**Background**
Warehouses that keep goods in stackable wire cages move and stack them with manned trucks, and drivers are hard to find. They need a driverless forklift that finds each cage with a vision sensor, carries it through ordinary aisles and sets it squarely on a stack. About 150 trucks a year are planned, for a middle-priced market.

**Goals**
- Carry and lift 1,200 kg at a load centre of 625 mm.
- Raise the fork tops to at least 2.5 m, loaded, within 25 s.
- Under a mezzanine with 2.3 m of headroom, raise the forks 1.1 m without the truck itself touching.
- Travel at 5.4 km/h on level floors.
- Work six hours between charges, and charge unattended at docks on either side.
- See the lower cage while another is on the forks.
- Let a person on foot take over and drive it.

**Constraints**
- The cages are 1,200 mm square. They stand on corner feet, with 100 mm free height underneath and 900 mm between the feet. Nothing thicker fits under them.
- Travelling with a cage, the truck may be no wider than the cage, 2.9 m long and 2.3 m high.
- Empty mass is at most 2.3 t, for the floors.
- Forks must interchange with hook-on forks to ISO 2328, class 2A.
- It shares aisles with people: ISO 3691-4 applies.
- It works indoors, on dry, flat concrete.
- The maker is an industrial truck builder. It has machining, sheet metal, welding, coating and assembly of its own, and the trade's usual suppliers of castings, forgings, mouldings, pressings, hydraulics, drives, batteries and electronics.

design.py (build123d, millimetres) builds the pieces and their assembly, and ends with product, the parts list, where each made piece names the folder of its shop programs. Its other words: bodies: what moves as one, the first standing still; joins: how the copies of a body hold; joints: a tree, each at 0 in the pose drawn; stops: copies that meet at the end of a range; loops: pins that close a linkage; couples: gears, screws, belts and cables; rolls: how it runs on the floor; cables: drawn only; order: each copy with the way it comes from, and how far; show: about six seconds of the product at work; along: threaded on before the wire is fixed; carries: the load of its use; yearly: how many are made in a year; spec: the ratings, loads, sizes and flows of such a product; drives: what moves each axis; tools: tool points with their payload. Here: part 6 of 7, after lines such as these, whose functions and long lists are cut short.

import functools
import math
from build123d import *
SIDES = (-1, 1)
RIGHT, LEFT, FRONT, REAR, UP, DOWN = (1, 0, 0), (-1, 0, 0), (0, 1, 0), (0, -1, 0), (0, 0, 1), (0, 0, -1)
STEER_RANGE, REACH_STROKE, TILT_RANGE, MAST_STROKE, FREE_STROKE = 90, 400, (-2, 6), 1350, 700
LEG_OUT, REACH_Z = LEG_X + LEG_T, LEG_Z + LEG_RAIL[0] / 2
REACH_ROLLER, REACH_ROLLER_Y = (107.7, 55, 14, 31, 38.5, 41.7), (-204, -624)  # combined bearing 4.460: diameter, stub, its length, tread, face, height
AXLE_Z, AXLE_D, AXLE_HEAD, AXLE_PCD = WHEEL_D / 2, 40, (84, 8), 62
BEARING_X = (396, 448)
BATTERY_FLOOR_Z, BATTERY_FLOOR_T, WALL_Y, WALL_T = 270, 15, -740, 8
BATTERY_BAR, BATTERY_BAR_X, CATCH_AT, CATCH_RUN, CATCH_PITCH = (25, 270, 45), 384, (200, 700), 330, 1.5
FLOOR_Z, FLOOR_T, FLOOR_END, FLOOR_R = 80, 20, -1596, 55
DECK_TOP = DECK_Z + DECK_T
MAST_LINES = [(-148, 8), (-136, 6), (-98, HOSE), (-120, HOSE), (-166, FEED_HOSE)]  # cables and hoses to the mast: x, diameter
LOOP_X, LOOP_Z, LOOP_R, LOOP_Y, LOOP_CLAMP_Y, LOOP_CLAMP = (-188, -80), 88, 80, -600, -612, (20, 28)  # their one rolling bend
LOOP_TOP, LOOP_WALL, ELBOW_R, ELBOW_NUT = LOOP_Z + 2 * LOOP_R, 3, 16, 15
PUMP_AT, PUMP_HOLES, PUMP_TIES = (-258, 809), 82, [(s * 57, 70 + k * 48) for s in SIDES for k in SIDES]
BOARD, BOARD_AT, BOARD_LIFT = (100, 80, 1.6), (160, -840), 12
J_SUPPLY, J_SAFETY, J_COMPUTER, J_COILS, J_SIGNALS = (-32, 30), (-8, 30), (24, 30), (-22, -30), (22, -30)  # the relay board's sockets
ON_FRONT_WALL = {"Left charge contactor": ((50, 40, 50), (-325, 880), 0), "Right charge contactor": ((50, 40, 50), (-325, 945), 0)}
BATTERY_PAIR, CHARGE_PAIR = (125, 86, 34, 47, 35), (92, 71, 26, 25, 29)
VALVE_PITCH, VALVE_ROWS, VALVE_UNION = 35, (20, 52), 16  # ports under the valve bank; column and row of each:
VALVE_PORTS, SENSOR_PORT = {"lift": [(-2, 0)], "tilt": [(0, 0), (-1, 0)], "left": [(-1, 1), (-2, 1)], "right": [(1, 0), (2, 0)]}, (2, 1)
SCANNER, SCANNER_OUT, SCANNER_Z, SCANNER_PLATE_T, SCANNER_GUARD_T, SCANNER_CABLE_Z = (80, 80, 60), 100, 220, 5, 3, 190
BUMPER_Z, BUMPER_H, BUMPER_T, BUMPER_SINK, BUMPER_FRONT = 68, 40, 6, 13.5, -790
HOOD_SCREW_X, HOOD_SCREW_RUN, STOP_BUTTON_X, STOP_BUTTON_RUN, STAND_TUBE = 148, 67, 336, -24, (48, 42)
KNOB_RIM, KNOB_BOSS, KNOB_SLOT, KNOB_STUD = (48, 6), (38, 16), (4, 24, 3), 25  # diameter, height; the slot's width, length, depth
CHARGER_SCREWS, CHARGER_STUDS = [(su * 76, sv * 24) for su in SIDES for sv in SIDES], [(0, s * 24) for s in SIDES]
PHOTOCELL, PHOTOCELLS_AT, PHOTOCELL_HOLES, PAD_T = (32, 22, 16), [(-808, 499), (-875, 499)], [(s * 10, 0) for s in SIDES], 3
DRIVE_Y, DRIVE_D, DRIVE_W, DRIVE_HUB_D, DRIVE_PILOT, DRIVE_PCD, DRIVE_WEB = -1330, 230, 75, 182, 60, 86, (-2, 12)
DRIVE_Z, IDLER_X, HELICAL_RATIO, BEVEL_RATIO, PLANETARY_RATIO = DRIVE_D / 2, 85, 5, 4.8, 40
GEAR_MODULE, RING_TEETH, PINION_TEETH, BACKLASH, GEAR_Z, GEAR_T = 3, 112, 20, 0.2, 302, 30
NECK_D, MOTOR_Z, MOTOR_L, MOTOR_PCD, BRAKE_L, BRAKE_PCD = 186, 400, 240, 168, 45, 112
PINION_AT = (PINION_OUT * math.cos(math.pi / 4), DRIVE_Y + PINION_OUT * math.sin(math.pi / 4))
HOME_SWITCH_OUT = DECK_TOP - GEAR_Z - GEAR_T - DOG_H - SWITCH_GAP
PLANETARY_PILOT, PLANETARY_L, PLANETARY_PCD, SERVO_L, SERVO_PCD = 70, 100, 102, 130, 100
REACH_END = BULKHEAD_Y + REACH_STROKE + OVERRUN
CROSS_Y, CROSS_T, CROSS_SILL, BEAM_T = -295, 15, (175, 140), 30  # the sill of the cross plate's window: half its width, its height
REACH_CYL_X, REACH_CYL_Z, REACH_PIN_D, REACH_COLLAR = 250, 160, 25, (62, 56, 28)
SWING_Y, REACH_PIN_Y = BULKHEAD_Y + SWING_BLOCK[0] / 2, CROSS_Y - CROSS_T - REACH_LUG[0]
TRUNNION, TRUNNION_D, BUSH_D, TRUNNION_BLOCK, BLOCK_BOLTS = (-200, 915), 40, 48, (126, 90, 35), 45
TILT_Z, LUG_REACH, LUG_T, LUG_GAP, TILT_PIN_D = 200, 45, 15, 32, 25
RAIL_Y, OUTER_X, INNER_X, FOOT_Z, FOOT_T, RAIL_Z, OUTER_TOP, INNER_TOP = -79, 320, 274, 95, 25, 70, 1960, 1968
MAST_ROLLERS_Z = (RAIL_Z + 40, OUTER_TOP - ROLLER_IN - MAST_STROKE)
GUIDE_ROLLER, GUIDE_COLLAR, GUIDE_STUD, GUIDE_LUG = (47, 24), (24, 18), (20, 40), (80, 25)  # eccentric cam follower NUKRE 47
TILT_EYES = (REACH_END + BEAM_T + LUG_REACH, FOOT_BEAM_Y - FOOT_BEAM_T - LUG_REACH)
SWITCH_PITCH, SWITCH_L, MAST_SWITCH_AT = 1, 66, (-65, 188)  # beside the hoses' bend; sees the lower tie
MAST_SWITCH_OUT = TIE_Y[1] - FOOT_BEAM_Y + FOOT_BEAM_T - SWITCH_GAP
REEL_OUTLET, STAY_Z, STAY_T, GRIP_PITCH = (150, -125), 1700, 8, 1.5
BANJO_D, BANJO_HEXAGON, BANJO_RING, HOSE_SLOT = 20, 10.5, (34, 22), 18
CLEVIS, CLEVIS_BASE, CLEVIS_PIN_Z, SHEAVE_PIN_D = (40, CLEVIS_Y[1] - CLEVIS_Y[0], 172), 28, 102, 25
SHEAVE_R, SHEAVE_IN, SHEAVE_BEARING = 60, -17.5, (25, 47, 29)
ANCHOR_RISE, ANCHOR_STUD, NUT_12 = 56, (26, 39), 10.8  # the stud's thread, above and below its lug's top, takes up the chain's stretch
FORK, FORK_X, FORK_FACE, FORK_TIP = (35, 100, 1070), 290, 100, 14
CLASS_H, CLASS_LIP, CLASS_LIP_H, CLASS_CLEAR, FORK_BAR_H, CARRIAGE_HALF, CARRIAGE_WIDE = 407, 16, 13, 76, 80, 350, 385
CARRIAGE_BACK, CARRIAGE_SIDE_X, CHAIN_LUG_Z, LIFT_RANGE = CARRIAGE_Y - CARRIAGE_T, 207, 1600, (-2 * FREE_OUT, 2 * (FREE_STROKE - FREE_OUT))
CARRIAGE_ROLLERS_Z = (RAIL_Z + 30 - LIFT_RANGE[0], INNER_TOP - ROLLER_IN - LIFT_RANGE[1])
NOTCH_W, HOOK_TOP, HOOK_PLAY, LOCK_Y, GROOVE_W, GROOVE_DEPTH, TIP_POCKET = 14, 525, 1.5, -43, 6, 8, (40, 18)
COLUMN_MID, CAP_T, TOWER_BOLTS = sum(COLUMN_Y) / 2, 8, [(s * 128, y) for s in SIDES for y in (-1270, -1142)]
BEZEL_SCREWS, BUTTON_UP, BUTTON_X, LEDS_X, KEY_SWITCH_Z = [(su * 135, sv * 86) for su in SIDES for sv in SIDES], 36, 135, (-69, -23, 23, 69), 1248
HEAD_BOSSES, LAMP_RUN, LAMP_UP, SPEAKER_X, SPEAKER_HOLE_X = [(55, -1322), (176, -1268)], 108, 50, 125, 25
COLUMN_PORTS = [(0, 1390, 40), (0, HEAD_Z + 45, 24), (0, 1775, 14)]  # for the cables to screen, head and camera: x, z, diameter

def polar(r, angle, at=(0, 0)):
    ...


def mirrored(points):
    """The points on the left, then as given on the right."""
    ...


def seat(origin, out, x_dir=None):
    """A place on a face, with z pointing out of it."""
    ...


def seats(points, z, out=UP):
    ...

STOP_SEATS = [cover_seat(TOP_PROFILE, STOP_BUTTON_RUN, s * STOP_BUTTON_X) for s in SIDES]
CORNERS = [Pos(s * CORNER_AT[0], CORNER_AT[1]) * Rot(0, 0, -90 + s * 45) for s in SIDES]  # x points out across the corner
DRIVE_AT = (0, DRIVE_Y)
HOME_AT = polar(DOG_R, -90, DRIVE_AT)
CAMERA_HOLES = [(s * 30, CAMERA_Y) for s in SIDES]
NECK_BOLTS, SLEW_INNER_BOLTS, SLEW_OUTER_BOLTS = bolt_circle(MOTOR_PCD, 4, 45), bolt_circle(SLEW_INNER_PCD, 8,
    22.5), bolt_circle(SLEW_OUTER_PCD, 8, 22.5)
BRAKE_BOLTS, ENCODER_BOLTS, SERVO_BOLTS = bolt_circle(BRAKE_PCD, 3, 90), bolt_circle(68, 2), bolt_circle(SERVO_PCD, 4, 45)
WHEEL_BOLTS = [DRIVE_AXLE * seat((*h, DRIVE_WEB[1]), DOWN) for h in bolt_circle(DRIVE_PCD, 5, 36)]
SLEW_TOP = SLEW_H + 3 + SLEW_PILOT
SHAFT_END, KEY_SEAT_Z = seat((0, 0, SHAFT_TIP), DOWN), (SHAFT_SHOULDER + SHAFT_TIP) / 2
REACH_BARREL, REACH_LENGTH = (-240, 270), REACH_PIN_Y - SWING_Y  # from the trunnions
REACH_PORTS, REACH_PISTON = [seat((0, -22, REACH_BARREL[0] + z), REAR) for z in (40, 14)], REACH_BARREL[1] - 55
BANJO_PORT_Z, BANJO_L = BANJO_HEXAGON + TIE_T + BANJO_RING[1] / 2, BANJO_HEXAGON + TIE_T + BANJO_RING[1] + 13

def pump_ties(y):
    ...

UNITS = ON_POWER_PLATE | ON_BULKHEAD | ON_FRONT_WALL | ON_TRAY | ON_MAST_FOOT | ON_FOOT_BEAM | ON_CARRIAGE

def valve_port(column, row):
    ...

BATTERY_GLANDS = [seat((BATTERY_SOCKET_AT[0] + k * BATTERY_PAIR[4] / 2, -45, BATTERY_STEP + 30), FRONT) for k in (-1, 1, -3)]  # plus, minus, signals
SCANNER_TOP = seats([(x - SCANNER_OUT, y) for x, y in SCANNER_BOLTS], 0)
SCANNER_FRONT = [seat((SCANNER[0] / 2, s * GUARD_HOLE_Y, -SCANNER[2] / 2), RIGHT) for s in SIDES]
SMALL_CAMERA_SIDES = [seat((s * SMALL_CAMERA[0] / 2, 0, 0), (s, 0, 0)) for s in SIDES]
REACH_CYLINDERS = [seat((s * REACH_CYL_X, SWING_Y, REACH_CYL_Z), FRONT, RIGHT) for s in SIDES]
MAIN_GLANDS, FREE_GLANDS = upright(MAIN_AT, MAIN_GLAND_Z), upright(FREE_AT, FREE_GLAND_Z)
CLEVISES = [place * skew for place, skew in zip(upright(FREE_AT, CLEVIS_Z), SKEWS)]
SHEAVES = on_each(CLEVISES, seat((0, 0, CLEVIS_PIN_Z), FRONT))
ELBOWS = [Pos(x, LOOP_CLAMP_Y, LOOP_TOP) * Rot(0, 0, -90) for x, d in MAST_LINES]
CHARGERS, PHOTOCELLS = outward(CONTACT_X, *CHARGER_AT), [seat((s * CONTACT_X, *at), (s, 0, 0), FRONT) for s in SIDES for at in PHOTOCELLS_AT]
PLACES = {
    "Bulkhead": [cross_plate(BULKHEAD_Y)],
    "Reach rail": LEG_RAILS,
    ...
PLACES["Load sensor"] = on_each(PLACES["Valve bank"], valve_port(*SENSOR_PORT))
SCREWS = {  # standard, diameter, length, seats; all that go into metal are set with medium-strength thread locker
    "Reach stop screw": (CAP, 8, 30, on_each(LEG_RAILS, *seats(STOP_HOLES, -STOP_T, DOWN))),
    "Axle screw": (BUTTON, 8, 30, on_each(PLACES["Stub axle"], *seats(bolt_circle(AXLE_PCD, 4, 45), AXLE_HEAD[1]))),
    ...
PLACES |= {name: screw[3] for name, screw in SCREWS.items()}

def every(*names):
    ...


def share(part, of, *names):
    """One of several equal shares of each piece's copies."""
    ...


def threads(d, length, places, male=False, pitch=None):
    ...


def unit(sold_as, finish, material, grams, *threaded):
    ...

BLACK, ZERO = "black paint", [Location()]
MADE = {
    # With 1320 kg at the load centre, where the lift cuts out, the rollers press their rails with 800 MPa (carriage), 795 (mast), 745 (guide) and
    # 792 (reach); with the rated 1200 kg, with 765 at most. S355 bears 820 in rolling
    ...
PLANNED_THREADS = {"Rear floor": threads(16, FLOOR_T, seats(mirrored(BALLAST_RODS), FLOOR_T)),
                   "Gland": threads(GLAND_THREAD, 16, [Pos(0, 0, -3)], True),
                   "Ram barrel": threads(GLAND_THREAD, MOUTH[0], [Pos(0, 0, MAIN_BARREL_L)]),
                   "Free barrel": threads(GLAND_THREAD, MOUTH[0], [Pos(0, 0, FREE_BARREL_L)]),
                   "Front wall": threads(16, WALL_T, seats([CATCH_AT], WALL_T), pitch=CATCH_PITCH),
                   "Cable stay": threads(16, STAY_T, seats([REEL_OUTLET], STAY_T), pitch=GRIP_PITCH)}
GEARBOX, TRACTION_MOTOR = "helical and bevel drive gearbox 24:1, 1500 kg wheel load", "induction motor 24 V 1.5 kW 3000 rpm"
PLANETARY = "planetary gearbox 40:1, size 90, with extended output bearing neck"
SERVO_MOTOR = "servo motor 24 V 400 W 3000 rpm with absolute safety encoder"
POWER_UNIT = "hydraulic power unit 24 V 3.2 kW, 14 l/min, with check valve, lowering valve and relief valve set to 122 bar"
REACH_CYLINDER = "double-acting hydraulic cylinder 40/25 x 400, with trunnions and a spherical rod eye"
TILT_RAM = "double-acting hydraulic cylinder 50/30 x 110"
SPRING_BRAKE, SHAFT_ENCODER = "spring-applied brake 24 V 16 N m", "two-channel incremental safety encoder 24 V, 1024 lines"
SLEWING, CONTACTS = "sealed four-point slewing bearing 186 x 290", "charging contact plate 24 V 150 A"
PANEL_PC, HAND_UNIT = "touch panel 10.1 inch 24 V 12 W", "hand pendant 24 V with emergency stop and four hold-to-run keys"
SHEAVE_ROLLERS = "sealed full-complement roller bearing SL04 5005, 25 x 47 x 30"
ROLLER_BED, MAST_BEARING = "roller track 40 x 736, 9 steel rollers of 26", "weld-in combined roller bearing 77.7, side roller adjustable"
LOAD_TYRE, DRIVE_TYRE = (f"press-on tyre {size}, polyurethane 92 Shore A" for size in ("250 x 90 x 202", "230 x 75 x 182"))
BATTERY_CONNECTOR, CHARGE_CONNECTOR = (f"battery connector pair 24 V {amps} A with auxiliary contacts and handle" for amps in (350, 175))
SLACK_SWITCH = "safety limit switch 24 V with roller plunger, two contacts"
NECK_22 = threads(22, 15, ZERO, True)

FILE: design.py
BOUGHT = {
    "Ballast rod": {"bought": "ROD M16x420"}, "Ballast washer": {"bought": "ISO7089 M16"}, "Ballast nut": {"bought": "ISO7040 M16"},
    "Anchor nut": {"bought": "ISO4032 M12"}, "Anchor locknut": {"bought": "ISO4032 M12"},
    "Guide nut": {"bought": "ISO4035 M20x1.5"}, "Banjo nut": {"bought": "ISO4035 M20x1.5"},
    "Pad jack": {"bought": "ISO4026 M10x40"}, "Jack nut": {"bought": "ISO4035 M10"}, "Pad washer": {"bought": "ISO7089 M8"},
    "Bracket nut": {"bought": "CLINCH M5"}, "Cradle nut": {"bought": "CLINCH M4"},
    "Grease nipple": unit("grease nipple DIN 71412 A, M6", "zinc steel", "steel", 3, threads(6, 5.5, ZERO, True)),
    "Breather": unit("sintered breather plug M5", "brass", "brass", 3, threads(5, 6, ZERO, True)),
    "Bonded seal": unit("bonded sealing washer M12, 12.7 x 18 x 1.5", "zinc steel", "steel", 1),
    "Banjo seal": unit("bonded sealing washer M16, 16.7 x 24 x 1.5", "zinc steel", "steel", 2),
    "Bleed seal": unit("bonded sealing washer M5, 5.7 x 9 x 1", "zinc steel", "steel", 0.3),
    "Loop clamp": unit("two-piece clamp for five hoses and cables", "black plastic", "PP", 40),
    "Board standoff": {"bought": "STANDOFF M3x12"}, "Insert": {"bought": "INSERT M4x8"},
    "Pendant magnet": {"bought": "MAGNET 12x3"}, "Gland O-ring": {"bought": "ORING 42x2", "material": "rubber NBR"},
    "Hood washer": {"bought": "ISO7089 M6", "finish": "zinc steel"}, "Status nut": {"bought": "ISO4035 M8x0.75"},
    "Pinion key": unit("parallel key DIN 6885 A 6 x 6 x 28", "steel", "steel", 8),
    **{name: unit("circlip DIN 471 25 x 1.2", "blackened steel", "spring steel", 2) | {"flexible": True}
       for name in ("Tilt circlip", "Reach circlip", "Sheave circlip")},
    "Axle locknut": unit("self-locking bearing nut KM7, M35 x 1.5", "steel", "steel", 70, threads(35, 8, [Pos(0, 0, 8)])),
    "Load tyre": unit(LOAD_TYRE, "black rubber", "TPU", 1500), "Load band": unit(LOAD_TYRE, BLACK, "steel", 1800),
    "Drive tyre": unit(DRIVE_TYRE, "black rubber", "TPU", 1100), "Drive band": unit(DRIVE_TYRE, BLACK, "steel", 1400),
    "Wheel inner ring": unit("ball bearing 6208-2RS", "steel", "steel", 140),
    "Wheel outer ring": unit("ball bearing 6208-2RS", "steel", "steel", 230),
    "Sheave inner ring": unit(SHEAVE_ROLLERS, "steel", "steel", 90),
    "Sheave outer ring": unit(SHEAVE_ROLLERS, "steel", "steel", 150),
    "Slewing inner ring": unit(SLEWING, "steel", "steel", 4800),
    "Slewing outer ring": unit(SLEWING, "steel", "steel", 5200, threads(10, 24, seats(SLEW_OUTER_BOLTS, SLEW_TOP))),
    "Reach roller": unit("weld-in combined roller bearing 4.460, 107.7, side roller adjustable", "steel", "steel", 2700),
    "Guide roller": unit("eccentric cam follower NUKRE 47", "steel", "steel", 400, threads(GUIDE_STUD[0], 21, [Pos(0, 0, 21 - GUIDE_STUD[1])], True)),
    "Roller track": unit(ROLLER_BED, "zinc steel", "steel", 1600), "Track roller": unit(ROLLER_BED, "zinc steel", "steel", 120),
    "Battery catch": unit("sprung index pin M16 x 1.5", "blackened steel", "steel", 60, threads(16, WALL_T, ZERO, True, CATCH_PITCH)),
    "Fork": unit("forged fork arm ISO 2330, 100 x 35 x 1070, class 2A, with sensor groove", BLACK, "alloy steel 42CrMo4", 40700,
                 threads(16, HOOK_TOP - CLASS_CLEAR - CLASS_H, [seat((LOCK_Y, HOOK_TOP, FORK[1] / 2), FRONT)])),
    "Mast roller": unit(MAST_BEARING, "steel", "steel", 1050),
    "Carriage roller": unit(MAST_BEARING, "steel", "steel", 1050),
    "Roller shim": unit("shim ring DIN 988 40 x 50 x 1, chosen at assembly", "steel", "steel", 5.5),
    "Chain anchor": unit("anchor bolt M12 for leaf chain LH1023", "blackened steel", "steel", 130,
                         threads(12, sum(ANCHOR_STUD), [Pos(0, 0, ANCHOR_STUD[0])], True)),
    "Lock pin": unit("sprung fork index pin M16", "blackened steel", "steel", 120, threads(16, 38, ZERO, True)),
    "Panel knob": unit("low slotted knob 48 with stud M8", "black plastic", "PA6", 40, threads(8, KNOB_STUD, ZERO, True)),
    **{name: unit("rubber washer 24 x 9 x 3", "black rubber", "rubber EPDM", 2) for name in ("Panel pad", "Hood pad", "Deck pad")},
    "Switch gasket": unit("flat gasket 28 x 22.2 x 1.5", "black rubber", "rubber EPDM", 1),
    "Lamp gasket": unit("flat gasket 60 x 22.2 x 1.5", "black rubber", "rubber EPDM", 4),
    "Camera grommet": unit("grommet for a hole of 14", "black rubber", "rubber EPDM", 1),
    "Cord grommet": unit("grommet for a hole of 10", "black rubber", "rubber EPDM", 1),
    "Cable entry": unit("split grommet for five hoses and cables", "black rubber", "rubber EPDM", 20),
    # drive and steering
    "Gear case": unit(GEARBOX, "dark grey paint", "cast iron", 21000, threads(10, 18, seats(SLEW_INNER_BOLTS, GEAR_Z)),
                      threads(8, 20, seats(NECK_BOLTS, MOTOR_Z))),
    "Gear output": unit(GEARBOX, "steel", "steel", 4000, threads(12, 19, WHEEL_BOLTS)), "Gear idler": unit(GEARBOX, "steel", "steel", 2500),
    "Gear input": unit(GEARBOX, "steel", "steel", 600),
    "Traction stator": unit(TRACTION_MOTOR, "aluminium", "aluminium", 12000, threads(5, 13, seats(BRAKE_BOLTS, MOTOR_L))),
    "Traction rotor": unit(TRACTION_MOTOR, "steel", "steel", 6000),
    "Brake": unit(SPRING_BRAKE, "zinc steel", "steel", 2800, threads(4, 10, seats(ENCODER_BOLTS, BRAKE_L))),
    "Brake disc": unit(SPRING_BRAKE, "steel", "steel", 300),
    "Traction encoder": unit(SHAFT_ENCODER, "black plastic", "aluminium", 150), "Encoder disc": unit(SHAFT_ENCODER, "steel", "steel", 40),
    "Planetary case": unit(PLANETARY, "blackened steel", "steel", 2600, threads(6, 15, seats(SERVO_BOLTS, PLANETARY_L))),
    "Planetary output": unit(PLANETARY, "steel", "steel", 800, threads(8, 19, [SHAFT_END])),
    "Planetary input": unit(PLANETARY, "steel", "steel", 200),
    "Steering stator": unit(SERVO_MOTOR, BLACK, "aluminium", 1700), "Steering rotor": unit(SERVO_MOTOR, "steel", "steel", 600),
    # hydraulics
    "Pump block": unit(POWER_UNIT, "aluminium", "aluminium", 3500, threads(10, 18, seats(mirrored([(PUMP_HOLES / 2, 0)]), 0, DOWN))),
    "Pump motor": unit(POWER_UNIT, BLACK, "steel", 11000), "Pump tank": unit(POWER_UNIT, BLACK, "steel", 8000, threads(6, 13, pump_ties(-19))),
    "Valve bank": unit("proportional valve bank 24 V for lift, reach and tilt, with load-holding valves", "aluminium", "aluminium", 4800,
                       threads(14, 13, [valve_port(*SENSOR_PORT)])),
    "Load sensor": unit("two-channel pressure transducer 24 V, 250 bar, M14 x 1.5", "steel", "stainless steel", 90, threads(14, 12, ZERO, True)),
    "Reach barrel": unit(REACH_CYLINDER, BLACK, "steel", 4600, threads(14, 13, REACH_PORTS)),
    "Reach rod": unit(REACH_CYLINDER, "chrome", "steel", 2000),
    "Tilt barrel": unit(TILT_RAM, BLACK, "steel", 2600), "Tilt rod": unit(TILT_RAM, "chrome", "steel", 1900),
    "Feed union": unit("straight stud union 12L, M18 x 1.5", "zinc steel", "steel", 75, threads(18, 12, ZERO, True)),
    "Port union": unit("straight stud union 10L, M14 x 1.5", "zinc steel", "steel", 50, threads(14, 12, ZERO, True)),
    "Long union": unit("long straight stud union 10L, M14 x 1.5", "zinc steel", "steel", 85, threads(14, 12, ZERO, True)),
    "Tilt elbow": unit("swaged hose end 90 degrees, DN5", "zinc steel", "steel", 40),
    "Lift elbow": unit("swaged hose end 90 degrees, DN10", "zinc steel", "steel", 80),
    "Burst valve": unit("hose-burst valve union M14 x 1.5", "zinc steel", "steel", 70, threads(14, 12, ZERO, True)),
    "Pipe union": unit("straight cutting-ring union 12L", "zinc steel", "steel", 65),
    "Pipe clamp": unit("pipe clamp for 12 mm", "black plastic", "PP", 15), "Branch clamp": unit("pipe clamp for 10 mm", "black plastic", "PP", 15),
    "Hose clamp": unit("pipe clamp for 14 mm", "black plastic", "PP", 15),
    "Hollow screw": unit("hollow screw M16", "steel", "steel", 90, threads(16, 35, ZERO, True)),
    "Rod banjo": unit("bulkhead banjo stud M16 to M20 x 1.5", "zinc steel", "steel", 170, threads(16, 24, ZERO, True),
                      threads(BANJO_D, 14, [Pos(0, 0, BANJO_L)], True)),
    "Banjo end": unit("banjo hose end 20 with seals and 90 degree pipe, DN8", "zinc steel", "steel", 150),
    "Rod seal": unit("rod seal 30 x 38 x 6.3", "black rubber", "rubber NBR", 3),
    "Wiper": unit("wiper in a steel case 30 x 40 x 5/7", "black rubber", "rubber NBR", 6),
    "Rod band": unit("split guide band 30 x 33 x 10", "brown plastic", "PTFE", 3) | {"flexible": True},
    "Piston seal": unit("piston seal 45 x 37 x 6.3", "blue rubber", "TPU", 4),
    "Guide band": unit("split guide band 45 x 42 x 10", "brown plastic", "PTFE", 5) | {"flexible": True},
    # electrics
    "Battery": unit("lithium iron phosphate traction battery 24 V 280 Ah in ballasted steel tray, with protection, fuse, thermistors, "
                    "main relay, key input and CAN", "dark grey paint", "steel", 250000),
    "Battery socket": unit(BATTERY_CONNECTOR, "red plastic", "PC", 350), "Battery plug": unit(BATTERY_CONNECTOR, "red plastic", "PC", 420),
    "Power terminal": unit("two-pole stud terminal block 400 A", "black plastic", "PBT-GF30", 150),
    "Main fuse": unit("fuse 400 A in holder", "black plastic", "PBT-GF30", 120),
    "Charge socket": unit(CHARGE_CONNECTOR, "grey plastic", "PC", 150), "Charge plug": unit(CHARGE_CONNECTOR, "grey plastic", "PC", 200),
    "Charge fuse": unit("fuse 200 A in holder", "black plastic", "PBT-GF30", 120),
    "Steering fuse": unit("fuse 50 A in holder", "black plastic", "PBT-GF30", 40),
    "Control fuse": unit("fuse 15 A in holder", "black plastic", "PBT-GF30", 40),
    **{name: unit("contactor 24 V 500 A with mirror contact", "black plastic", "PBT-GF30", 650) for name in ("Main contactor", "Second contactor")},
    **{name: unit("contactor 24 V 200 A", "black plastic", "PBT-GF30", 350) for name in ("Left charge contactor", "Right charge contactor")},
    "Precharge relay": unit("precharge relay 24 V 3 A with 10 ohm resistor", "black plastic", "PBT-GF30", 60),
    "Traction controller": unit("induction motor controller 24 V 250 A with safe torque off", "black plastic", "aluminium", 1700),
    "Pump controller": unit("pump motor controller 24 V 300 A with valve outputs and safe torque off", "black plastic", "aluminium", 1700),
    "Steering driver": unit("servo driver 24 V 60 A with safe torque off and safe position", BLACK, "aluminium", 450),
    "Vehicle computer": unit("fanless vehicle computer 24 V 35 W", "aluminium", "aluminium", 1500),
    "Safety controller": unit("two-channel safety controller 24 V 4 W with speed monitor and 2 A outputs", "yellow plastic", "PC", 400),
    "Network switch": unit("Ethernet switch with radio 24 V 6 W", "dark grey paint", "aluminium", 300),
    "Converter": unit("isolated DC converter 24 V to 24 V 200 W", "aluminium", "aluminium", 400),
    "Reach encoder": unit("draw-wire safety encoder 24 V, 500 mm", "aluminium", "aluminium", 350),
    "Height encoder": unit("draw-wire safety encoder 24 V, 3000 mm", BLACK, "aluminium", 900),
    "Inclinometer": unit("inclinometer 24 V", "black plastic", "PBT-GF30", 80),
    "Carriage box": unit("junction box with Ethernet switch 24 V 3 W", BLACK, "aluminium", 600),
    "Cable reel": unit("closed spring cable reel, 3 m, with slip ring for 24 V, Ethernet and two safety channels", BLACK, "aluminium", 2200),
    "Cable grip": unit("strain-relief cable gland M16 x 1.5", "black plastic", "PA6", 8, threads(16, STAY_T, ZERO, True, GRIP_PITCH)),
    "Chain switch": unit(SLACK_SWITCH, BLACK, "aluminium", 90), "Chain feeler": unit(SLACK_SWITCH, "steel", "steel", 15),
    "Home switch": unit("inductive sensor M12 24 V, range 4 mm", "chrome", "brass", 35, threads(12, HOME_SWITCH_OUT, ZERO, True, SWITCH_PITCH)),
    "Mast switch": unit("inductive sensor M12 24 V, range 4 mm", "chrome", "brass", 35, threads(12, MAST_SWITCH_OUT, ZERO, True, SWITCH_PITCH)),
    "Scanner": unit("safety laser scanner 24 V 4 W, 270 degrees", "black plastic", "aluminium", 700, threads(5, 10, SCANNER_TOP),
                    threads(4, 9, SCANNER_FRONT)),
    "Contact edge": unit("safety contact edge 24 V, made to shape, self-adhesive", "black rubber", "rubber EPDM", 1300),
    "Lidar": unit("navigation lidar 24 V 8 W, 360 degrees", "black plastic", "aluminium", 600),
    "Stacking camera": unit("3D camera 24 V 10 W, 95 x 80 x 41", BLACK, "aluminium", 450,
                            threads(4, 9, seats(mirrored([(CAMERA_HOLES[1][0], 0)]), 0, DOWN))),
    "Pallet camera": unit("3D camera 24 V 7 W, 92 x 47 x 51", BLACK, "aluminium", 300, threads(5, 12, SMALL_CAMERA_SIDES)),
    "Obstacle camera": unit("3D camera 24 V 7 W, 92 x 47 x 51", BLACK, "aluminium", 300, threads(5, 12, SMALL_CAMERA_SIDES)),
    "Tip photocell": unit("flat diffuse photocell 24 V", "black plastic", "PBT-GF30", 10),
    "Docking photocell": unit("infrared docking sensor 24 V", "black plastic", "PBT-GF30", 15, threads(3, 7, seats(PHOTOCELL_HOLES, 0, DOWN))),
    "Charging plate": unit(CONTACTS, "#58c020 plastic", "PA6-GF30", 500, threads(5, 13, seats(CHARGER_SCREWS, 0, DOWN))),
    "Charging bar": unit(CONTACTS, "brass", "brass", 110),
    "Stop button": unit("emergency stop switch 22 mm, two contacts", "red plastic", "PA6", 50, NECK_22),
    "Key switch": unit("key switch 22 mm, two poles, 24 V 10 A", "black plastic", "PA6", 60, NECK_22),
    "Mode switch": unit("selector switch 22 mm", "black plastic", "PA6", 40, NECK_22),
    "Reset button": unit("push button switch 22 mm", "dark grey plastic", "PA6", 35, NECK_22),
    "Signal lamp": unit("LED signal lamp 24 V 2 W, 22 mm neck", "#9dffd8 plastic", "PC", 60, NECK_22),
    "Status lamp": unit("LED indicator 24 V, 8 mm neck", "grey plastic", "PC", 4, threads(8, 12, ZERO, True, 0.75)),
    **{name: unit("fixing nut M22 x 1.5", "black plastic", "PA6", 3, threads(22, 6, [Pos(0, 0, 6)]))
       for name in ("Stop button nut", "Switch nut", "Lamp nut")},
    "Speaker": unit("speaker 8 ohm 10 W on foot", "black plastic", "ABS", 220, threads(4, 10, seats(mirrored([(SPEAKER_HOLE_X, 0)]), 0, DOWN))),
    "Touch panel": unit(PANEL_PC, "black plastic", "aluminium", 1100, threads(3, 6, seats(BEZEL_SCREWS, 0, DOWN))),
    "Display": unit(PANEL_PC, "#b8dcec plastic", "glass", 80),
    "Pendant": unit(HAND_UNIT, "yellow plastic", "ABS", 450), "Pendant keys": unit(HAND_UNIT, "grey plastic", "ABS", 20),
    "Pendant stop": unit(HAND_UNIT, "red plastic", "ABS", 10), "Pendant button": unit(HAND_UNIT, "black plastic", "ABS", 2),
    "Pendant gland": unit(HAND_UNIT, "black plastic", "PA6", 2),
}
PIECES = {name: {"folder": name.lower().replace(" ", "_"), "material": material, "finish": finish}
          | ({"threads": PLANNED_THREADS[name]} if name in PLANNED_THREADS else {})
          for (material, finish), names in MADE.items() for name in names}
PIECES |= BOUGHT | {name: {"bought": f"{standard} M{d}x{length}", "finish": "blackened steel"} for name, (standard, d, length, _) in SCREWS.items()}
for name in ("Hood screw", "Bumper screw", "Skirt screw"):
    PIECES[name]["finish"] = "zinc steel"

# ---------------------------------------------------------------- what moves as one, and what holds it together

GLAND_SET = ("Cylinder base", "Burst valve", "Base washer", "Base screw", "Gland", "Rod band", "Rod seal", "Wiper", "Gland O-ring")
CHAIN_SET = ("Chain anchor", "Anchor nut", "Anchor locknut")

BODIES = {
    "chassis": every("Bulkhead"),
    "steering": every("Gear case", "Ring gear", "Slewing inner ring", "Ring screw", "Steering dog", "Traction stator", "Motor screw", "Brake",
                      "Brake screw", "Traction encoder", "Encoder screw"),
    "drive wheel": every("Gear output", "Drive hub", "Drive tyre", "Drive band", "Wheel screw"),
    "idler": every("Gear idler"),
    "traction rotor": every("Traction rotor", "Gear input", "Brake disc", "Encoder disc"),
    "pinion": every("Pinion", "Planetary output", "Pinion key", "Pinion washer", "Pinion screw"),
    "steering rotor": every("Steering rotor", "Planetary input"),
    "reach frame": every("Reach side", "Cross plate", "Rear beam", "Reach roller", "Reach lug", "Reach pin", "Reach circlip", "Trunnion block",
                         "Trunnion bush", "Trunnion screw", "Grease nipple", "Clamp shelf", "Loop clamp", "Loop screw", "Tilt elbow", "Lift elbow")
    + share(0, 2, "Tilt lug", "Tilt pin", "Tilt circlip"),
    "tilt barrel": every("Tilt barrel"), "tilt rod": every("Tilt rod"),
    "mast": every("Foot plate", "Foot beam", "Outer rail", "Trunnion plate", "Trunnion pin", "Middle tie", "Upper tie", "Top band", "Band ear",
                  "Side gusset", "Rear gusset", "Pipe stay", "Feed pipe", "Foot pipe", "Long union", "Bleed seal",
                  "Guide lug", "Guide roller", "Guide nut", "Mast pad", "Pad screw", "Pad washer", "Pad jack", "Jack nut", "Foot cheek",
                  "Cable reel", "Reel screw", "Branch pipe", "Branch clamp", "Hose clamp",
                  "Pipe clamp", "Clamp screw", "Pipe union", "Manifold", "Manifold screw", "Feed union", "Mast switch", "Bleed plug", "Ram barrel",
                  "Ram lug", "Ram lug screw", "Height encoder", "Inclinometer", "Mast unit screw")
    + share(1, 2, "Tilt lug", "Tilt pin", "Tilt circlip") + share(0, 2, *GLAND_SET) + ["Port union-1"],
    "inner mast": every("Inner rail", "Carriage rest", "Lower tie", "Top tie", "Cylinder bracket",
                        "Mast roller", "Ram guide", "Ram rod", "Stop tube", "Hollow screw", "Rod banjo", "Breather", "Free barrel", "Anchor lug",
                        "Anchor lug screw", "Banjo seal", "Banjo end", "Banjo nut")
    + share(1, 2, *GLAND_SET) + share(0, 2, "Guide band", *CHAIN_SET),
    "carriage": every("Carriage plate", "Fork bar", "Carriage side", "Chain lug", "Roller shim", "Carriage roller", "Fork", "Lock pin", "Tip photocell",
                      "Backrest post", "Backrest hoop", "Backrest rail", "Backrest bar", "Backrest tab", "Carriage stop", "Carriage stop screw",
                      "Backrest screw", "Camera stand", "Camera guard", "Stand screw", "Stacking camera", "Camera screw", "Pallet camera",
                      "Pallet camera screw", "Carriage box", "Carriage box screw", "Camera hanger", "Hanger screw", "Cable stay", "Cable grip",
                      "Camera skid", "Chain switch", "Chain feeler", "Chain switch screw")
    + share(1, 2, *CHAIN_SET),
}
HANDS = ("left", "right")
for k, hand in enumerate(HANDS):
    BODIES[f"{hand} wheel"] = share(k, 2, "Load hub", "Load tyre", "Load band", "Wheel outer ring")
    BODIES[f"{hand} rod"] = share(k, 2, "Piston", "Piston seal", "Piston screw", "Bonded seal", "Free rod", "Clevis", "Clevis screw", "Sheave pin",
                                  "Sheave spacer", "Sheave circlip", "Sheave inner ring", "Chain keeper", "Keeper screw") + share(2 + k, 4, "Guide band")
    BODIES[f"{hand} sheave"] = share(k, 2, "Sheave", "Sheave outer ring")
    BODIES[f"{hand} reach barrel"] = share(k, 2, "Reach barrel") + every("Port union")[1 + 2 * k:3 + 2 * k]
    BODIES[f"{hand} reach rod"] = share(k, 2, "Reach rod")


def joined(how, first, *others):
    """Joins each copy of a piece to those of the others on its side."""
    listed = lambda x: every(x) if isinstance(x, str) else x
    return [[a[k * len(a) // n], b[k * len(b) // n], how] for a in [listed(first)] for b in map(listed, others)
            for n in [max(len(a), len(b))] for k in range(n)]


WELDS = [  # MAG fillet welds
    ("Bulkhead", "Reach rail", "Leg plate", "Sill", "Battery floor", "Tray rail", "Rear floor", "Deck web", "Drive deck", "Shelf", "Shelf gusset",
     "Cover strap", "Hose tray", "Battery guide", "Plug shelf"), ("Plug shelf", ["Tray rail-2"]), ("Battery bar", "Contact carrier"),
    ("Reach rail", "Leg plate", "Sill"), ("Battery floor", "Sill", "Front wall"), ("Front wall", "Tray rail"),
         ("Rear floor", "Leg plate", "Deck web", "Skirt", "Scanner post"), ("Drive deck", "Deck web", "Steering stop"),
    ("Scanner plate", "Skirt", "Scanner post"), ("Shelf", "Shelf gusset", "Hood tab", "Button stand"),
         ("Wheel block", "Leg plate", "Wheel cheek", "Wheel guard"), ("Wheel cheek", "Wheel guard"), ("Side panel", "Panel tab"),
    ("Reach side", "Cross plate", "Rear beam", "Reach roller"), ("Rear beam", share(0, 2, "Tilt lug"), "Clamp shelf"), ("Cross plate", "Reach lug"),
    ("Foot plate", "Outer rail", "Foot beam", "Foot cheek"), ("Foot beam", share(1, 2, "Tilt lug")),
    ("Outer rail", "Trunnion plate", "Upper tie", "Band ear", "Guide lug", "Foot cheek"), ("Trunnion plate", "Trunnion pin", "Middle tie"),
    ("Top band", "Band ear", "Rear gusset"), ("Upper tie", "Side gusset", "Rear gusset"), ("Side gusset", every("Band ear")[::2]),
         ("Pipe stay", ["Outer rail-1"]),
    (every("Ram barrel", "Free barrel"), "Cylinder base", every("Ram lug", "Anchor lug")),
    ("Ram guide", "Stop tube"), ("Inner rail", "Lower tie", "Top tie", "Cylinder bracket", "Mast roller", "Carriage rest"),
    ("Carriage plate", "Fork bar", "Carriage side"), ("Carriage side", "Chain lug", "Carriage roller", "Cable stay"), ("Camera hanger", "Camera skid"),
    ("Backrest hoop", "Backrest post", "Backrest rail", "Backrest bar"), ("Backrest rail", "Backrest post", "Backrest bar"),
    ("Backrest tab", ["Backrest post-2"], "Backrest hoop"), ("Camera stand", "Camera guard"),
    ("Column", "Tower foot", "Column front", "Tower cap", "Screen plate", "Head plate"), ("Column front", "Tower foot", "Tower cap"),
]
JOINS = [join for weld in WELDS for join in joined("weld", *weld)] + [
    *joined("press", "Load band", "Load hub"), *joined("press", "Drive band", "Drive hub"),
    *joined("glue", "Load tyre", "Load band"), *joined("glue", "Drive tyre", "Drive band"),  # bonded by their maker
    *joined("press", "Load hub", "Wheel outer ring"), *joined("press", "Trunnion bush", "Trunnion block"),
    *joined("press", "Sheave", "Sheave outer ring"), *joined("press", "Wiper", "Gland"),
    *joined("press", "Pinion key", "Planetary output"),
    # the motor's shaft is splined into the gearbox and the brake, and the encoder is clamped on it
    *joined("press", "Traction rotor", "Gear input", "Brake disc", "Encoder disc"),
    *joined("press", "Board standoff", "Tray"), *joined("press", "Column", "Bracket nut", "Cradle nut"), *joined("press", "Cable entry", "Bulkhead"),
    *joined("glue", "Screen housing", "Long screen post", "Short screen post"), *joined("glue", "Head", "Head post"),
    *joined("press", "Insert", every("Long screen post", "Short screen post", "Head post")),  # knurled and melted in
    # cutting rings, drawn up by the unions' nuts
    *joined("crimp", "Feed pipe", ["Pipe union-1"], "Feed union"), *joined("crimp", "Foot pipe", "Pipe union"),
    *joined("crimp", "Branch pipe", ["Port union-1"], ["Burst valve-2"]), *joined("clamp", "Branch pipe", "Branch clamp"),
    *joined("clamp", "Feed pipe", every("Pipe clamp")[:3]), *joined("clamp", "Foot pipe", ["Pipe clamp-4"]),
    *joined("clamp", "Loop clamp", "Tilt elbow", "Lift elbow"),
    *joined("magnet", "Pendant magnet", "Pendant cradle"), *joined("glue", "Pendant magnet", "Pendant"),
    *joined("glue", "Display", "Touch panel"), *joined("press", "Charging bar", "Charging plate"),  # each pair is sold as one
    *joined("glue", "Contact edge", "Bumper rail"), *joined("glue", "Tip photocell", "Fork"), *joined("glue", "Panel pad", "Side panel"),
    *joined("glue", "Hood pad", "Hood tab"),
    *joined("glue", "Deck pad", "Drive deck"),
]


# ---------------------------------------------------------------- axes and drives

def joint(name, kind, on, moves, at, axis, span=None, **more):
    return {"name": name, "type": kind, "on": on, "moves": moves, "at": list(at), "axis": list(axis)} | ({"range": list(span)} if span else {}) | more


JOINTS = [
    joint("steer", "hinge", "chassis", "steering", (*DRIVE_AT, GEAR_Z + GEAR_T + 19), UP, (-STEER_RANGE, STEER_RANGE)),
    joint("traction", "hinge", "steering", "drive wheel", (55, DRIVE_Y, DRIVE_Z), LEFT),
    joint("idler", "hinge", "steering", "idler", (IDLER_X, DRIVE_Y, 220), UP),
    joint("traction rotor", "hinge", "steering", "traction rotor", (*DRIVE_AT, MOTOR_Z), UP),
    joint("pinion", "hinge", "chassis", "pinion", (*PINION_AT, DECK_TOP), UP),
    joint("steering rotor", "hinge", "chassis", "steering rotor", (*PINION_AT, DECK_TOP + PLANETARY_L), UP),
    joint("reach", "slide", "chassis", "reach frame", (0, REACH_ROLLER_Y[0], REACH_Z), FRONT, (-REACH_STROKE, 0)),
    joint("tilt", "hinge", "reach frame", "mast", (0, *TRUNNION), RIGHT, TILT_RANGE),
    joint("tilt eye", "hinge", "reach frame", "tilt barrel", (0, TILT_EYES[0], TILT_Z), RIGHT, (-15, 15)),
    joint("tilt stroke", "slide", "tilt barrel", "tilt rod", (0, TILT_EYES[0] + 200, TILT_Z), FRONT, (-28, 82)),
    joint("mast lift", "slide", "mast", "inner mast", (0, RAIL_Y, MAST_ROLLERS_Z[1]), UP, (0, MAST_STROKE)),
    joint("free lift", "slide", "inner mast", "carriage", (0, RAIL_Y, CARRIAGE_ROLLERS_Z[0]), UP, LIFT_RANGE),
]
LOOPS = [{"between": ["tilt rod", "mast"], "at": [0, TILT_EYES[1], TILT_Z], "axis": list(RIGHT)}]
COUPLES = [
    {"follows": "idler", "drive": "traction", "ratio": BEVEL_RATIO, "between": every("Gear idler", "Gear output"), "unit": True},
    {"follows": "traction rotor", "drive": "idler", "ratio": -HELICAL_RATIO, "between": every("Gear input", "Gear idler"), "unit": True},
    {"follows": "pinion", "drive": "steer", "ratio": -RING_TEETH / PINION_TEETH, "between": every("Pinion", "Ring gear")},
    {"follows": "steering rotor", "drive": "pinion", "ratio": PLANETARY_RATIO, "between": every("Planetary input", "Planetary output"), "unit": True},
]
for k, (s, hand) in enumerate(zip(SIDES, HANDS)):
    JOINTS += [joint(f"{hand} wheel", "hinge", "chassis", f"{hand} wheel", (s * BEARING_X[1], 0, AXLE_Z), LEFT),
               joint(f"{hand} rod", "slide", "inner mast", f"{hand} rod", FREE_GLANDS[k].position, UP, [end / 2 for end in LIFT_RANGE]),
               joint(f"{hand} sheave", "hinge", f"{hand} rod", f"{hand} sheave", SHEAVES[k].position, Plane(SHEAVES[k]).z_dir),
               joint(f"{hand} reach swing", "hinge", "chassis", f"{hand} reach barrel", REACH_CYLINDERS[k].position, RIGHT, (-2, 2)),
               joint(f"{hand} reach stroke", "slide", f"{hand} reach barrel", f"{hand} reach rod",
                     (REACH_CYLINDERS[k] * Pos(0, 0, REACH_BARREL[1])).position, FRONT, (-REACH_STROKE, 0))]
    LOOPS += [{"between": [f"{hand} reach rod", "reach frame"], "at": [s * REACH_CYL_X, REACH_PIN_Y, REACH_CYL_Z], "axis": list(RIGHT)}]
    # it is the rod that drives: its sheave lifts the carriage twice as far by a leaf chain
    COUPLES += [{"follows": f"{hand} rod", "drive": "free lift", "ratio": 0.5, "cable": True}]

STOPS = [{"joint": "reach", "at": -REACH_STROKE, "between": ["Reach rod-1", "Reach barrel-1"]},
         {"joint": "reach", "at": 0, "between": ["Reach rod-1", "Reach barrel-1"]},
         {"joint": "mast lift", "at": 0, "between": ["Ram guide-1", "Cylinder base-1"]},
         {"joint": "mast lift", "at": MAST_STROKE, "between": ["Stop tube-1", "Gland-1"]},
         {"joint": "free lift", "at": LIFT_RANGE[0], "between": ["Carriage stop-1", "Carriage rest-1"]},
         {"joint": "free lift", "at": LIFT_RANGE[1], "between": ["Carriage stop-1", "Carriage rest-2"]}]
# Hydraulic drives: rated at the 115 bar that the 3.2 kW motor keeps up at full flow, peak at the relief valve's 122 bar. One line feeds both
# lifts. The free lift works on 1590 mm2 and asks 86 bar at rated load, the rams on 1414 mm2 and ask 106, so the carriage rises first (empty:
# 12 and 22 bar). At full flow with VG 32 oil at 20 C the lines lose 4.2 bar to the rams and 6 to the free lift, and the rams' guides 0.3.
# Where two cylinders work side by side "by" names the left, and "brake" is a holding valve
DRIVES = [
    # 4.8 N m x 24; 5.4 km/h
    {"joint": "traction", "by": every("Traction stator", "Traction rotor"), "rated": 110, "peak": 330, "speed": 750, "brake": True},
    {"joint": "steer", "by": every("Steering stator", "Steering rotor"), "rated": 250, "peak": 500, "speed": 60},  # 1.27 N m x 40 x 5.6
    {"joint": "reach", "by": ["Reach barrel-1", "Reach rod-1"], "rated": 17000, "peak": 18600, "speed": 90, "brake": True},  # two annuli of 40/25
    # bore 50, 715 from the trunnions
    {"joint": "tilt", "by": every("Tilt barrel", "Tilt rod"), "rated": 16000, "peak": 17100, "speed": 2, "brake": True},
    {"joint": "mast lift", "by": ["Ram barrel-1", "Ram rod-1"], "rated": 16200, "peak": 17200, "speed": 165, "brake": True},  # two rods of 30
    # two bores of 45, reeved 2:1
    {"joint": "free lift", "by": ["Free barrel-1", "Free rod-1"], "rated": 18200, "peak": 19400, "speed": 145, "brake": True},
]


# ---------------------------------------------------------------- cables, hoses and chains

def cable(d, *way, finish="black rubber"):
    """Straight runs between corners, bent at 3.2 diameters or at a corner's fourth number; a body's name says where the following are held."""
    body, corners = "chassis", []
    for item in way:
        if isinstance(item, str):
            body = item
        else:
            x, y, z, *radius = item.position if isinstance(item, Location) else item
            corners.append((body, Vector(x, y, z), *(radius or [3.2 * d])))
    runs = [b[1] - a[1] for a, b in zip(corners, corners[1:])]
    through = [(*corners[0][:2], runs[0])]
    for k, (a, b) in enumerate(zip(runs, runs[1:]), 1):
        room = min(a.length / (1.02 if k == 1 else 2.02), b.length / (1.02 if k == len(runs) - 1 else 2.02))
        lead = min(max(corners[k][2] * math.tan(math.radians(a.get_angle(b)) / 2), d), room)
        through += [(corners[k][0], corners[k][1] - a.normalized() * lead, a), (corners[k][0], corners[k][1] + b.normalized() * lead, b)]
    through.append((*corners[-1][:2], runs[-1]))
    return {"d": d, "finish": finish,
            "through": [[on, [round(c, 1) for c in at], [round(c, 3) for c in run.normalized()]] for on, at, run in through]}


def on(name, *at, copy=0):
    return (PLACES[name][copy] * Pos(*at)).position


def stud(name, k):
    """A terminal of a flanged unit, counted from its middle one."""
    length, _, height = UNITS[name][0]
    return on(name, k * length / 5 * (1 if length > 100 else 1.5), 0, height)


def bay(name, k, y=-1230):
    """From a terminal on the bulkhead straight back to y."""
    p = stud(name, k)
    return [p, (p.X, y, p.Z)]


def tray(name, k, z=985):
    p = stud(name, k) if name in UNITS else on(name, *k, BOARD[2] + 9)
    return [p, (p.X, p.Y, z)]


def aft(name, k, x, z=960):
    """From a terminal on the tray through the bulkhead's window at x."""
    return [*tray(name, k), (x, -1060, z)]


def pole(name, k, run):
    """From the back of a connector's half straight out: k is 1 for plus, -1 for minus, 0 for the auxiliary contacts."""
    length, _, height, overlap, pitch = BATTERY_PAIR if name.startswith("Battery") else CHARGE_PAIR
    back, way = (2 * length - overlap, 1) if name.endswith("plug") else (0, -1)
    return [on(name, back + way * out, k * pitch / 2, height / 2) for out in (0, run)]


def link(d, start, end, **more):
    return cable(d, *start, *end[::-1], **more)


def over_sheave(k):
    """From the rear of a sheave over its top."""
    corners = (polar(SHEAVE_R / math.cos(math.pi / 8), 22.5 + 45 * j) for j in range(4))
    return [f"{HANDS[k]} rod", *(CLEVISES[k] * Pos(SIDES[k] * u, 0, CLEVIS_PIN_Z + v) for u, v in corners)]


def valve(function, k, z):
    """From a port under the valve bank straight down to z."""
    p = (PLACES["Valve bank"][0] * valve_port(*VALVE_PORTS[function][k]) * Pos(0, 0, VALVE_UNION)).position
    return [p, (p.X, p.Y, z)]


def to_mast(line):
    """Down behind the bulkhead and forward along the hose tray; the bend rolls as the frame moves, and ends at its clamp."""
    x, front = MAST_LINES[line][0], LOOP_Y + LOOP_R
    return [(x, -1155, 205), (x, -1155, LOOP_Z), (x, -1030, LOOP_Z), "reach frame", (x, front, LOOP_Z, LOOP_R), (x, front, LOOP_TOP, LOOP_R)]


def past_clamp(line, z):
    """A cable runs on through the loop's clamp, and down the rear beam's face to z."""
    x, y = MAST_LINES[line][0], REACH_END + BEAM_T + 5
    return [(x, y, LOOP_TOP), (x, y, z)]


def from_elbow(line, z):
    p = (ELBOWS[line] * Pos(LOOP_CLAMP[0] / 2 + ELBOW_R, 0, -ELBOW_R - ELBOW_NUT)).position
    return ["reach frame", p, (p.X, p.Y, z)]


def up_column(name, k, x, z):
    return [*aft(name, k, x), (x, COLUMN_MID, 960), (x, COLUMN_MID, 1100), (x / 8, COLUMN_MID, z - 90), (x / 8, COLUMN_MID, z)]


RED, BLUE, ORANGE, GREY = ({"finish": f"{colour} rubber"} for colour in ("red", "blue", "orange", "grey"))
GLANDS = [(PLACES["Battery"][0] * gland * Pos(0, 0, 25)).position for gland in BATTERY_GLANDS]
BAR_STUDS = [sorted((on("Charging bar", 0, 0, -16, copy=2 * j + n) for n in range(2)), key=lambda p: -p.Z) for j in range(2)]  # plus, minus
BATTERY_LEAD, BUSBAR, CHARGE_LEAD = 16, 12, 10  # 70 mm2; laminated copper 20 x 8, over its insulation; 35 mm2
POWER_CABLES = [
    # the battery's leads lie in a bow that lets the plug be drawn
    *(link(BATTERY_LEAD, [gland, (gland.X, lead[1].Y, gland.Z)], lead, **colour)
      for gland, k, colour in zip(GLANDS, (1, -1), (RED, BLUE)) for lead in [pole("Battery plug", k, 58)]),
    cable(BATTERY_LEAD, *pole("Battery socket", 1, 82), stud("Power terminal", 1), **RED),
    link(BATTERY_LEAD, pole("Battery socket", -1, 130), bay("Power terminal", -1, -1210), **BLUE),
    link(BUSBAR, bay("Power terminal", 1, -1240), bay("Main fuse", 1, -1240), **RED),
    link(BUSBAR, bay("Main fuse", -1, -1255), bay("Main contactor", 1, -1255), **RED),
    link(BUSBAR, bay("Main contactor", -1, -1225), bay("Second contactor", 1, -1225), **RED),
    link(BUSBAR, bay("Second contactor", -1), bay("Pump controller", 2), **RED),
    link(BUSBAR, bay("Pump controller", 2, -1245), bay("Traction controller", 2, -1245), **RED),
    link(BUSBAR, bay("Power terminal", -1, -1275), bay("Pump controller", 1, -1275), **BLUE),
    link(BUSBAR, bay("Pump controller", 1, -1222), bay("Traction controller", 1, -1222), **BLUE),
    link(4, bay("Control fuse", 1, -1175), bay("Precharge relay", -1, -1175), **RED),
    link(4, bay("Precharge relay", 1, -1205), bay("Steering fuse", -1, -1205), **RED),
    link(6, bay("Second contactor", -1, -1212), bay("Steering fuse", -1, -1212), **RED),
    link(6, bay("Steering fuse", 1, -1190), bay("Steering driver", 2, -1190), **RED),
    link(6, bay("Power terminal", -1, -1170), bay("Steering driver", 1, -1170), **BLUE),
    *(cable(9, *bay("Traction controller", -k, -1265 - 15 * k), (22 * k - 22, -1290 - 15 * k, 900), (22 * k - 22, -1380 - 5 * k, 900), "steering",
            (22 * k - 22, -1380, 790), (22 * k - 22, DRIVE_Y + 86, 760),
            on("Traction stator", 22 * k - 22, 86, 228), **ORANGE) for k in range(3)),
    *(cable(12, *bay("Pump controller", -1 - k, -1238 - 14 * k), (60, -1238 - 14 * k, 994), (-100, -1160 - 30 * k, 994),
            on("Pump motor", 78, 185, 55 + 30 * k), **colour) for k, colour in enumerate((RED, BLUE))),
    *(cable(7, *bay("Steering driver", -1 - k, -1180 - 20 * k), on("Steering stator", 52, 10 - 20 * k, 85), **colour)
      for k, colour in enumerate((ORANGE, GREY))),
    # each side's upper bar through its own contactor and the charge fuse to the plus stud; the lower bars are the return
    cable(CHARGE_LEAD, stud("Power terminal", 1), (295, -1200, 838), (352, -1200, 772), stud("Charge fuse", -1), **RED),
    cable(CHARGE_LEAD, *bay("Charge fuse", 1, -1250), (262, -1250, 945), (262, -912, 945), (-310, -912, 945),
          stud("Right charge contactor", 1), **RED),
    link(CHARGE_LEAD, *(bay(name, 1, -835) for name in ON_FRONT_WALL), **RED),
    cable(CHARGE_LEAD, *bay("Left charge contactor", -1, -850), (-384, -920, 880), (-384, -920, 470), BAR_STUDS[0][0], **RED),
    cable(CHARGE_LEAD, *bay("Power terminal", -1, -1262), (248, -1262, 920), (248, -896, 920), (-384, -896, 920), (-384, -896, 420),
          BAR_STUDS[0][1], **BLUE),
    cable(CHARGE_LEAD, *bay("Right charge contactor", -1, -875), (60, -875, 950), *pole("Charge socket", 1, 110)[::-1], **RED),
    cable(CHARGE_LEAD, *bay("Power terminal", -1, -1288), (234, -1288, 932), (234, -886, 932), (80, -886, 932),
          *pole("Charge socket", -1, 125)[::-1], **BLUE),
    *(cable(CHARGE_LEAD, *lead, (lead[1].X, y, 850), (384, y, 600), (384, y, bar.Z + 50), bar, **colour)
      for bar, k, y, colour in zip(BAR_STUDS[1], (1, -1), (-858, -828), (RED, BLUE)) for lead in [pole("Charge plug", k, 34)]),
]
SIGNAL_CABLES = [
    link(6, bay("Main fuse", -1, -1180), bay("Control fuse", -1, -1180), **RED),
    link(6, [GLANDS[2], GLANDS[2] + Vector(0, 130, 0)], pole("Battery plug", 0, 82), **GREY),
    cable(6, *pole("Battery socket", 0, 50), (317, -1130, 975), (240, -1040, 975), *tray("Vehicle computer", 2, 1010)[::-1], **GREY),
    link(6, aft("Converter", -1, 280, 970) + [(280, -1195, 970)], bay("Power terminal", -1, -1195), **BLUE),
    link(5, tray("Converter", 1), tray("Vehicle computer", 2)), link(5, tray("Converter", 0, 970), tray("Network switch", 2, 970)),
    link(5, tray("Converter", 1, 975), tray("Safety controller", -2, 975)),
    link(5, tray("Converter", 1, 960), tray("Relay board", J_SUPPLY, 960)),
    link(5, tray("Safety controller", 0, 970), tray("Relay board", J_SAFETY, 970)),
    link(5, tray("Vehicle computer", 1, 995), tray("Relay board", J_COMPUTER, 995)),
    link(6, tray("Vehicle computer", -2), tray("Network switch", -2), **GREY),
    link(6, tray("Safety controller", -1, 1003), tray("Network switch", 1, 1003), **GREY),
    # coil and mirror contact of each contactor; the precharge relay's coil; both charge contactors' coils
    *(link(d, aft("Safety controller", 2, x) + [(x, y, 960)], bay(name, 0, y))
      for name, d, x, y in (("Main contactor", 6, 225, -1210), ("Second contactor", 6, 205, -1240), ("Precharge relay", 4, 300, -1290))),
    *(link(4, tray("Relay board", J_COILS, 990), [*bay(name, 0, y), (-325, y, 990)]) for name, y in zip(ON_FRONT_WALL, (-830, -820))),
    # safe torque off and the steering angle: to the first driver, and on from driver to driver in their bus cable
    cable(5, *aft("Safety controller", -2, 10), (10, -1140, 960), on("Traction controller", 90, -45, 25), **GREY),
    cable(5, *aft("Vehicle computer", 0, -60), (-60, -1150, 960), on("Traction controller", 90, 25, 37), **GREY),
    cable(5, on("Traction controller", 60, -70, 30), on("Pump controller", 60, 70, 30), **GREY),
    cable(5, on("Pump controller", -90, -40, 30), (152, -1143, 650), (295, -1175, 650), *bay("Steering driver", 0, -1175)[::-1], **GREY),
    # the brake's coil and the encoder's second channel from the safety controller, its first from the traction controller
    *(cable(5, *start, (x, -1330, 930), "steering", (s * 85, DRIVE_Y, 800), (s * 85, DRIVE_Y, z), (s * r, DRIVE_Y, z))
      for start, x, s, r, z in (([*aft("Safety controller", -2, -30), (-30, -1200, 960)], -30, -1, 64, MOTOR_Z + MOTOR_L + 30),
                                ([*aft("Safety controller", -2, -15), (-15, -1200, 960)], -15, -1, 28, MOTOR_Z + MOTOR_L + BRAKE_L + 20),
                                ([on("Traction controller", 90, -40, 45), (5, -1160, 930)], 5, 1, 28, MOTOR_Z + MOTOR_L + BRAKE_L + 20))),
    cable(5, *bay("Pump controller", 0, -1212), (75, -1212, 660), *bay("Valve bank", 2, -1212)[::-1]),
    cable(4, *bay("Valve bank", -1, -1212), (-85, -1212, 650), (-131, -1262, 790), (-388, -1262, 809), (-388, -1200, 809),
          on("Pump block", -115, 0, 95)),
    cable(4, on("Home switch", 0, 0, SWITCH_L - HOME_SWITCH_OUT), (0, HOME_AT[1], 450), (190, -1400, 520),
          *bay("Steering driver", 0, -1250)[::-1]),
    cable(4, *aft("Safety controller", -1, -128), (-128, -1225, 960), (-128, -1225, 480), (-20, -1150, 415), (-20, -1150, 215), (100, -1170, 215),
          *bay("Reach encoder", 1, -1170)[::-1]),
    cable(4, *aft("Safety controller", -1, -136), (-136, -1215, 960), (-136, -1215, 490), (-30, -1185, 430), on("Load sensor", 0, 0, 90),
          on("Load sensor", 0, 0, 50)),
    cable(4, *aft("Safety controller", 2, 310), (310, -1150, 960), (STOP_BUTTON_X, STOP_SEATS[1].position.Y, 990), STOP_SEATS[1] * Pos(0, 0, -30)),
    cable(4, *aft("Safety controller", 2, -138), (-138, -1262, 960), (-STOP_BUTTON_X, -1262, 975), (-STOP_BUTTON_X, STOP_SEATS[0].position.Y, 990),
          STOP_SEATS[0] * Pos(0, 0, -30)),
    *(cable(5, *aft("Safety controller", 1, x), (x, -1290, 960), (s * 300, -1330, 540), corner * Pos(36, 0, 500),
            corner * Pos(36, 0, SCANNER_CABLE_Z), corner * Pos(SCANNER_OUT - SCANNER[0] / 2, 0, SCANNER_CABLE_Z))
      for s, x, corner in zip(SIDES, (-132, 290), CORNERS)),
    cable(4, *aft("Safety controller", 1, -120), (-120, -1215, 960), (-120, -1215, 480), (-45, -1148, 420), (-45, -1148, 280), (-190, -1180, 280),
          (-190, -1500, 280), (-170, -1530, 230), (-170, -1530, 52),
          (-170, FLOOR_END - 20, 52), (-170, FLOOR_END - 20, BUMPER_Z)),
    *(cable(3, place, (-386, y, z), (-386, y, 940), (-300, -930, 1000), *tray("Vehicle computer", -1, 1000)[::-1])
      for place, (y, z) in zip(PHOTOCELLS, PHOTOCELLS_AT)),
    *(cable(3, place, (386, y, z), (386, y, 850), *pole("Charge plug", 0, 32)[::-1]) for place, (y, z) in zip(PHOTOCELLS[2:], PHOTOCELLS_AT)),
    cable(4, *pole("Charge socket", 0, 40), (120, -800, 1000), *tray("Vehicle computer", -1, 1000)[::-1]),
]
SCREEN_PORT, HEAD_PORT, CAMERA_PORT = (port[1] for port in COLUMN_PORTS)
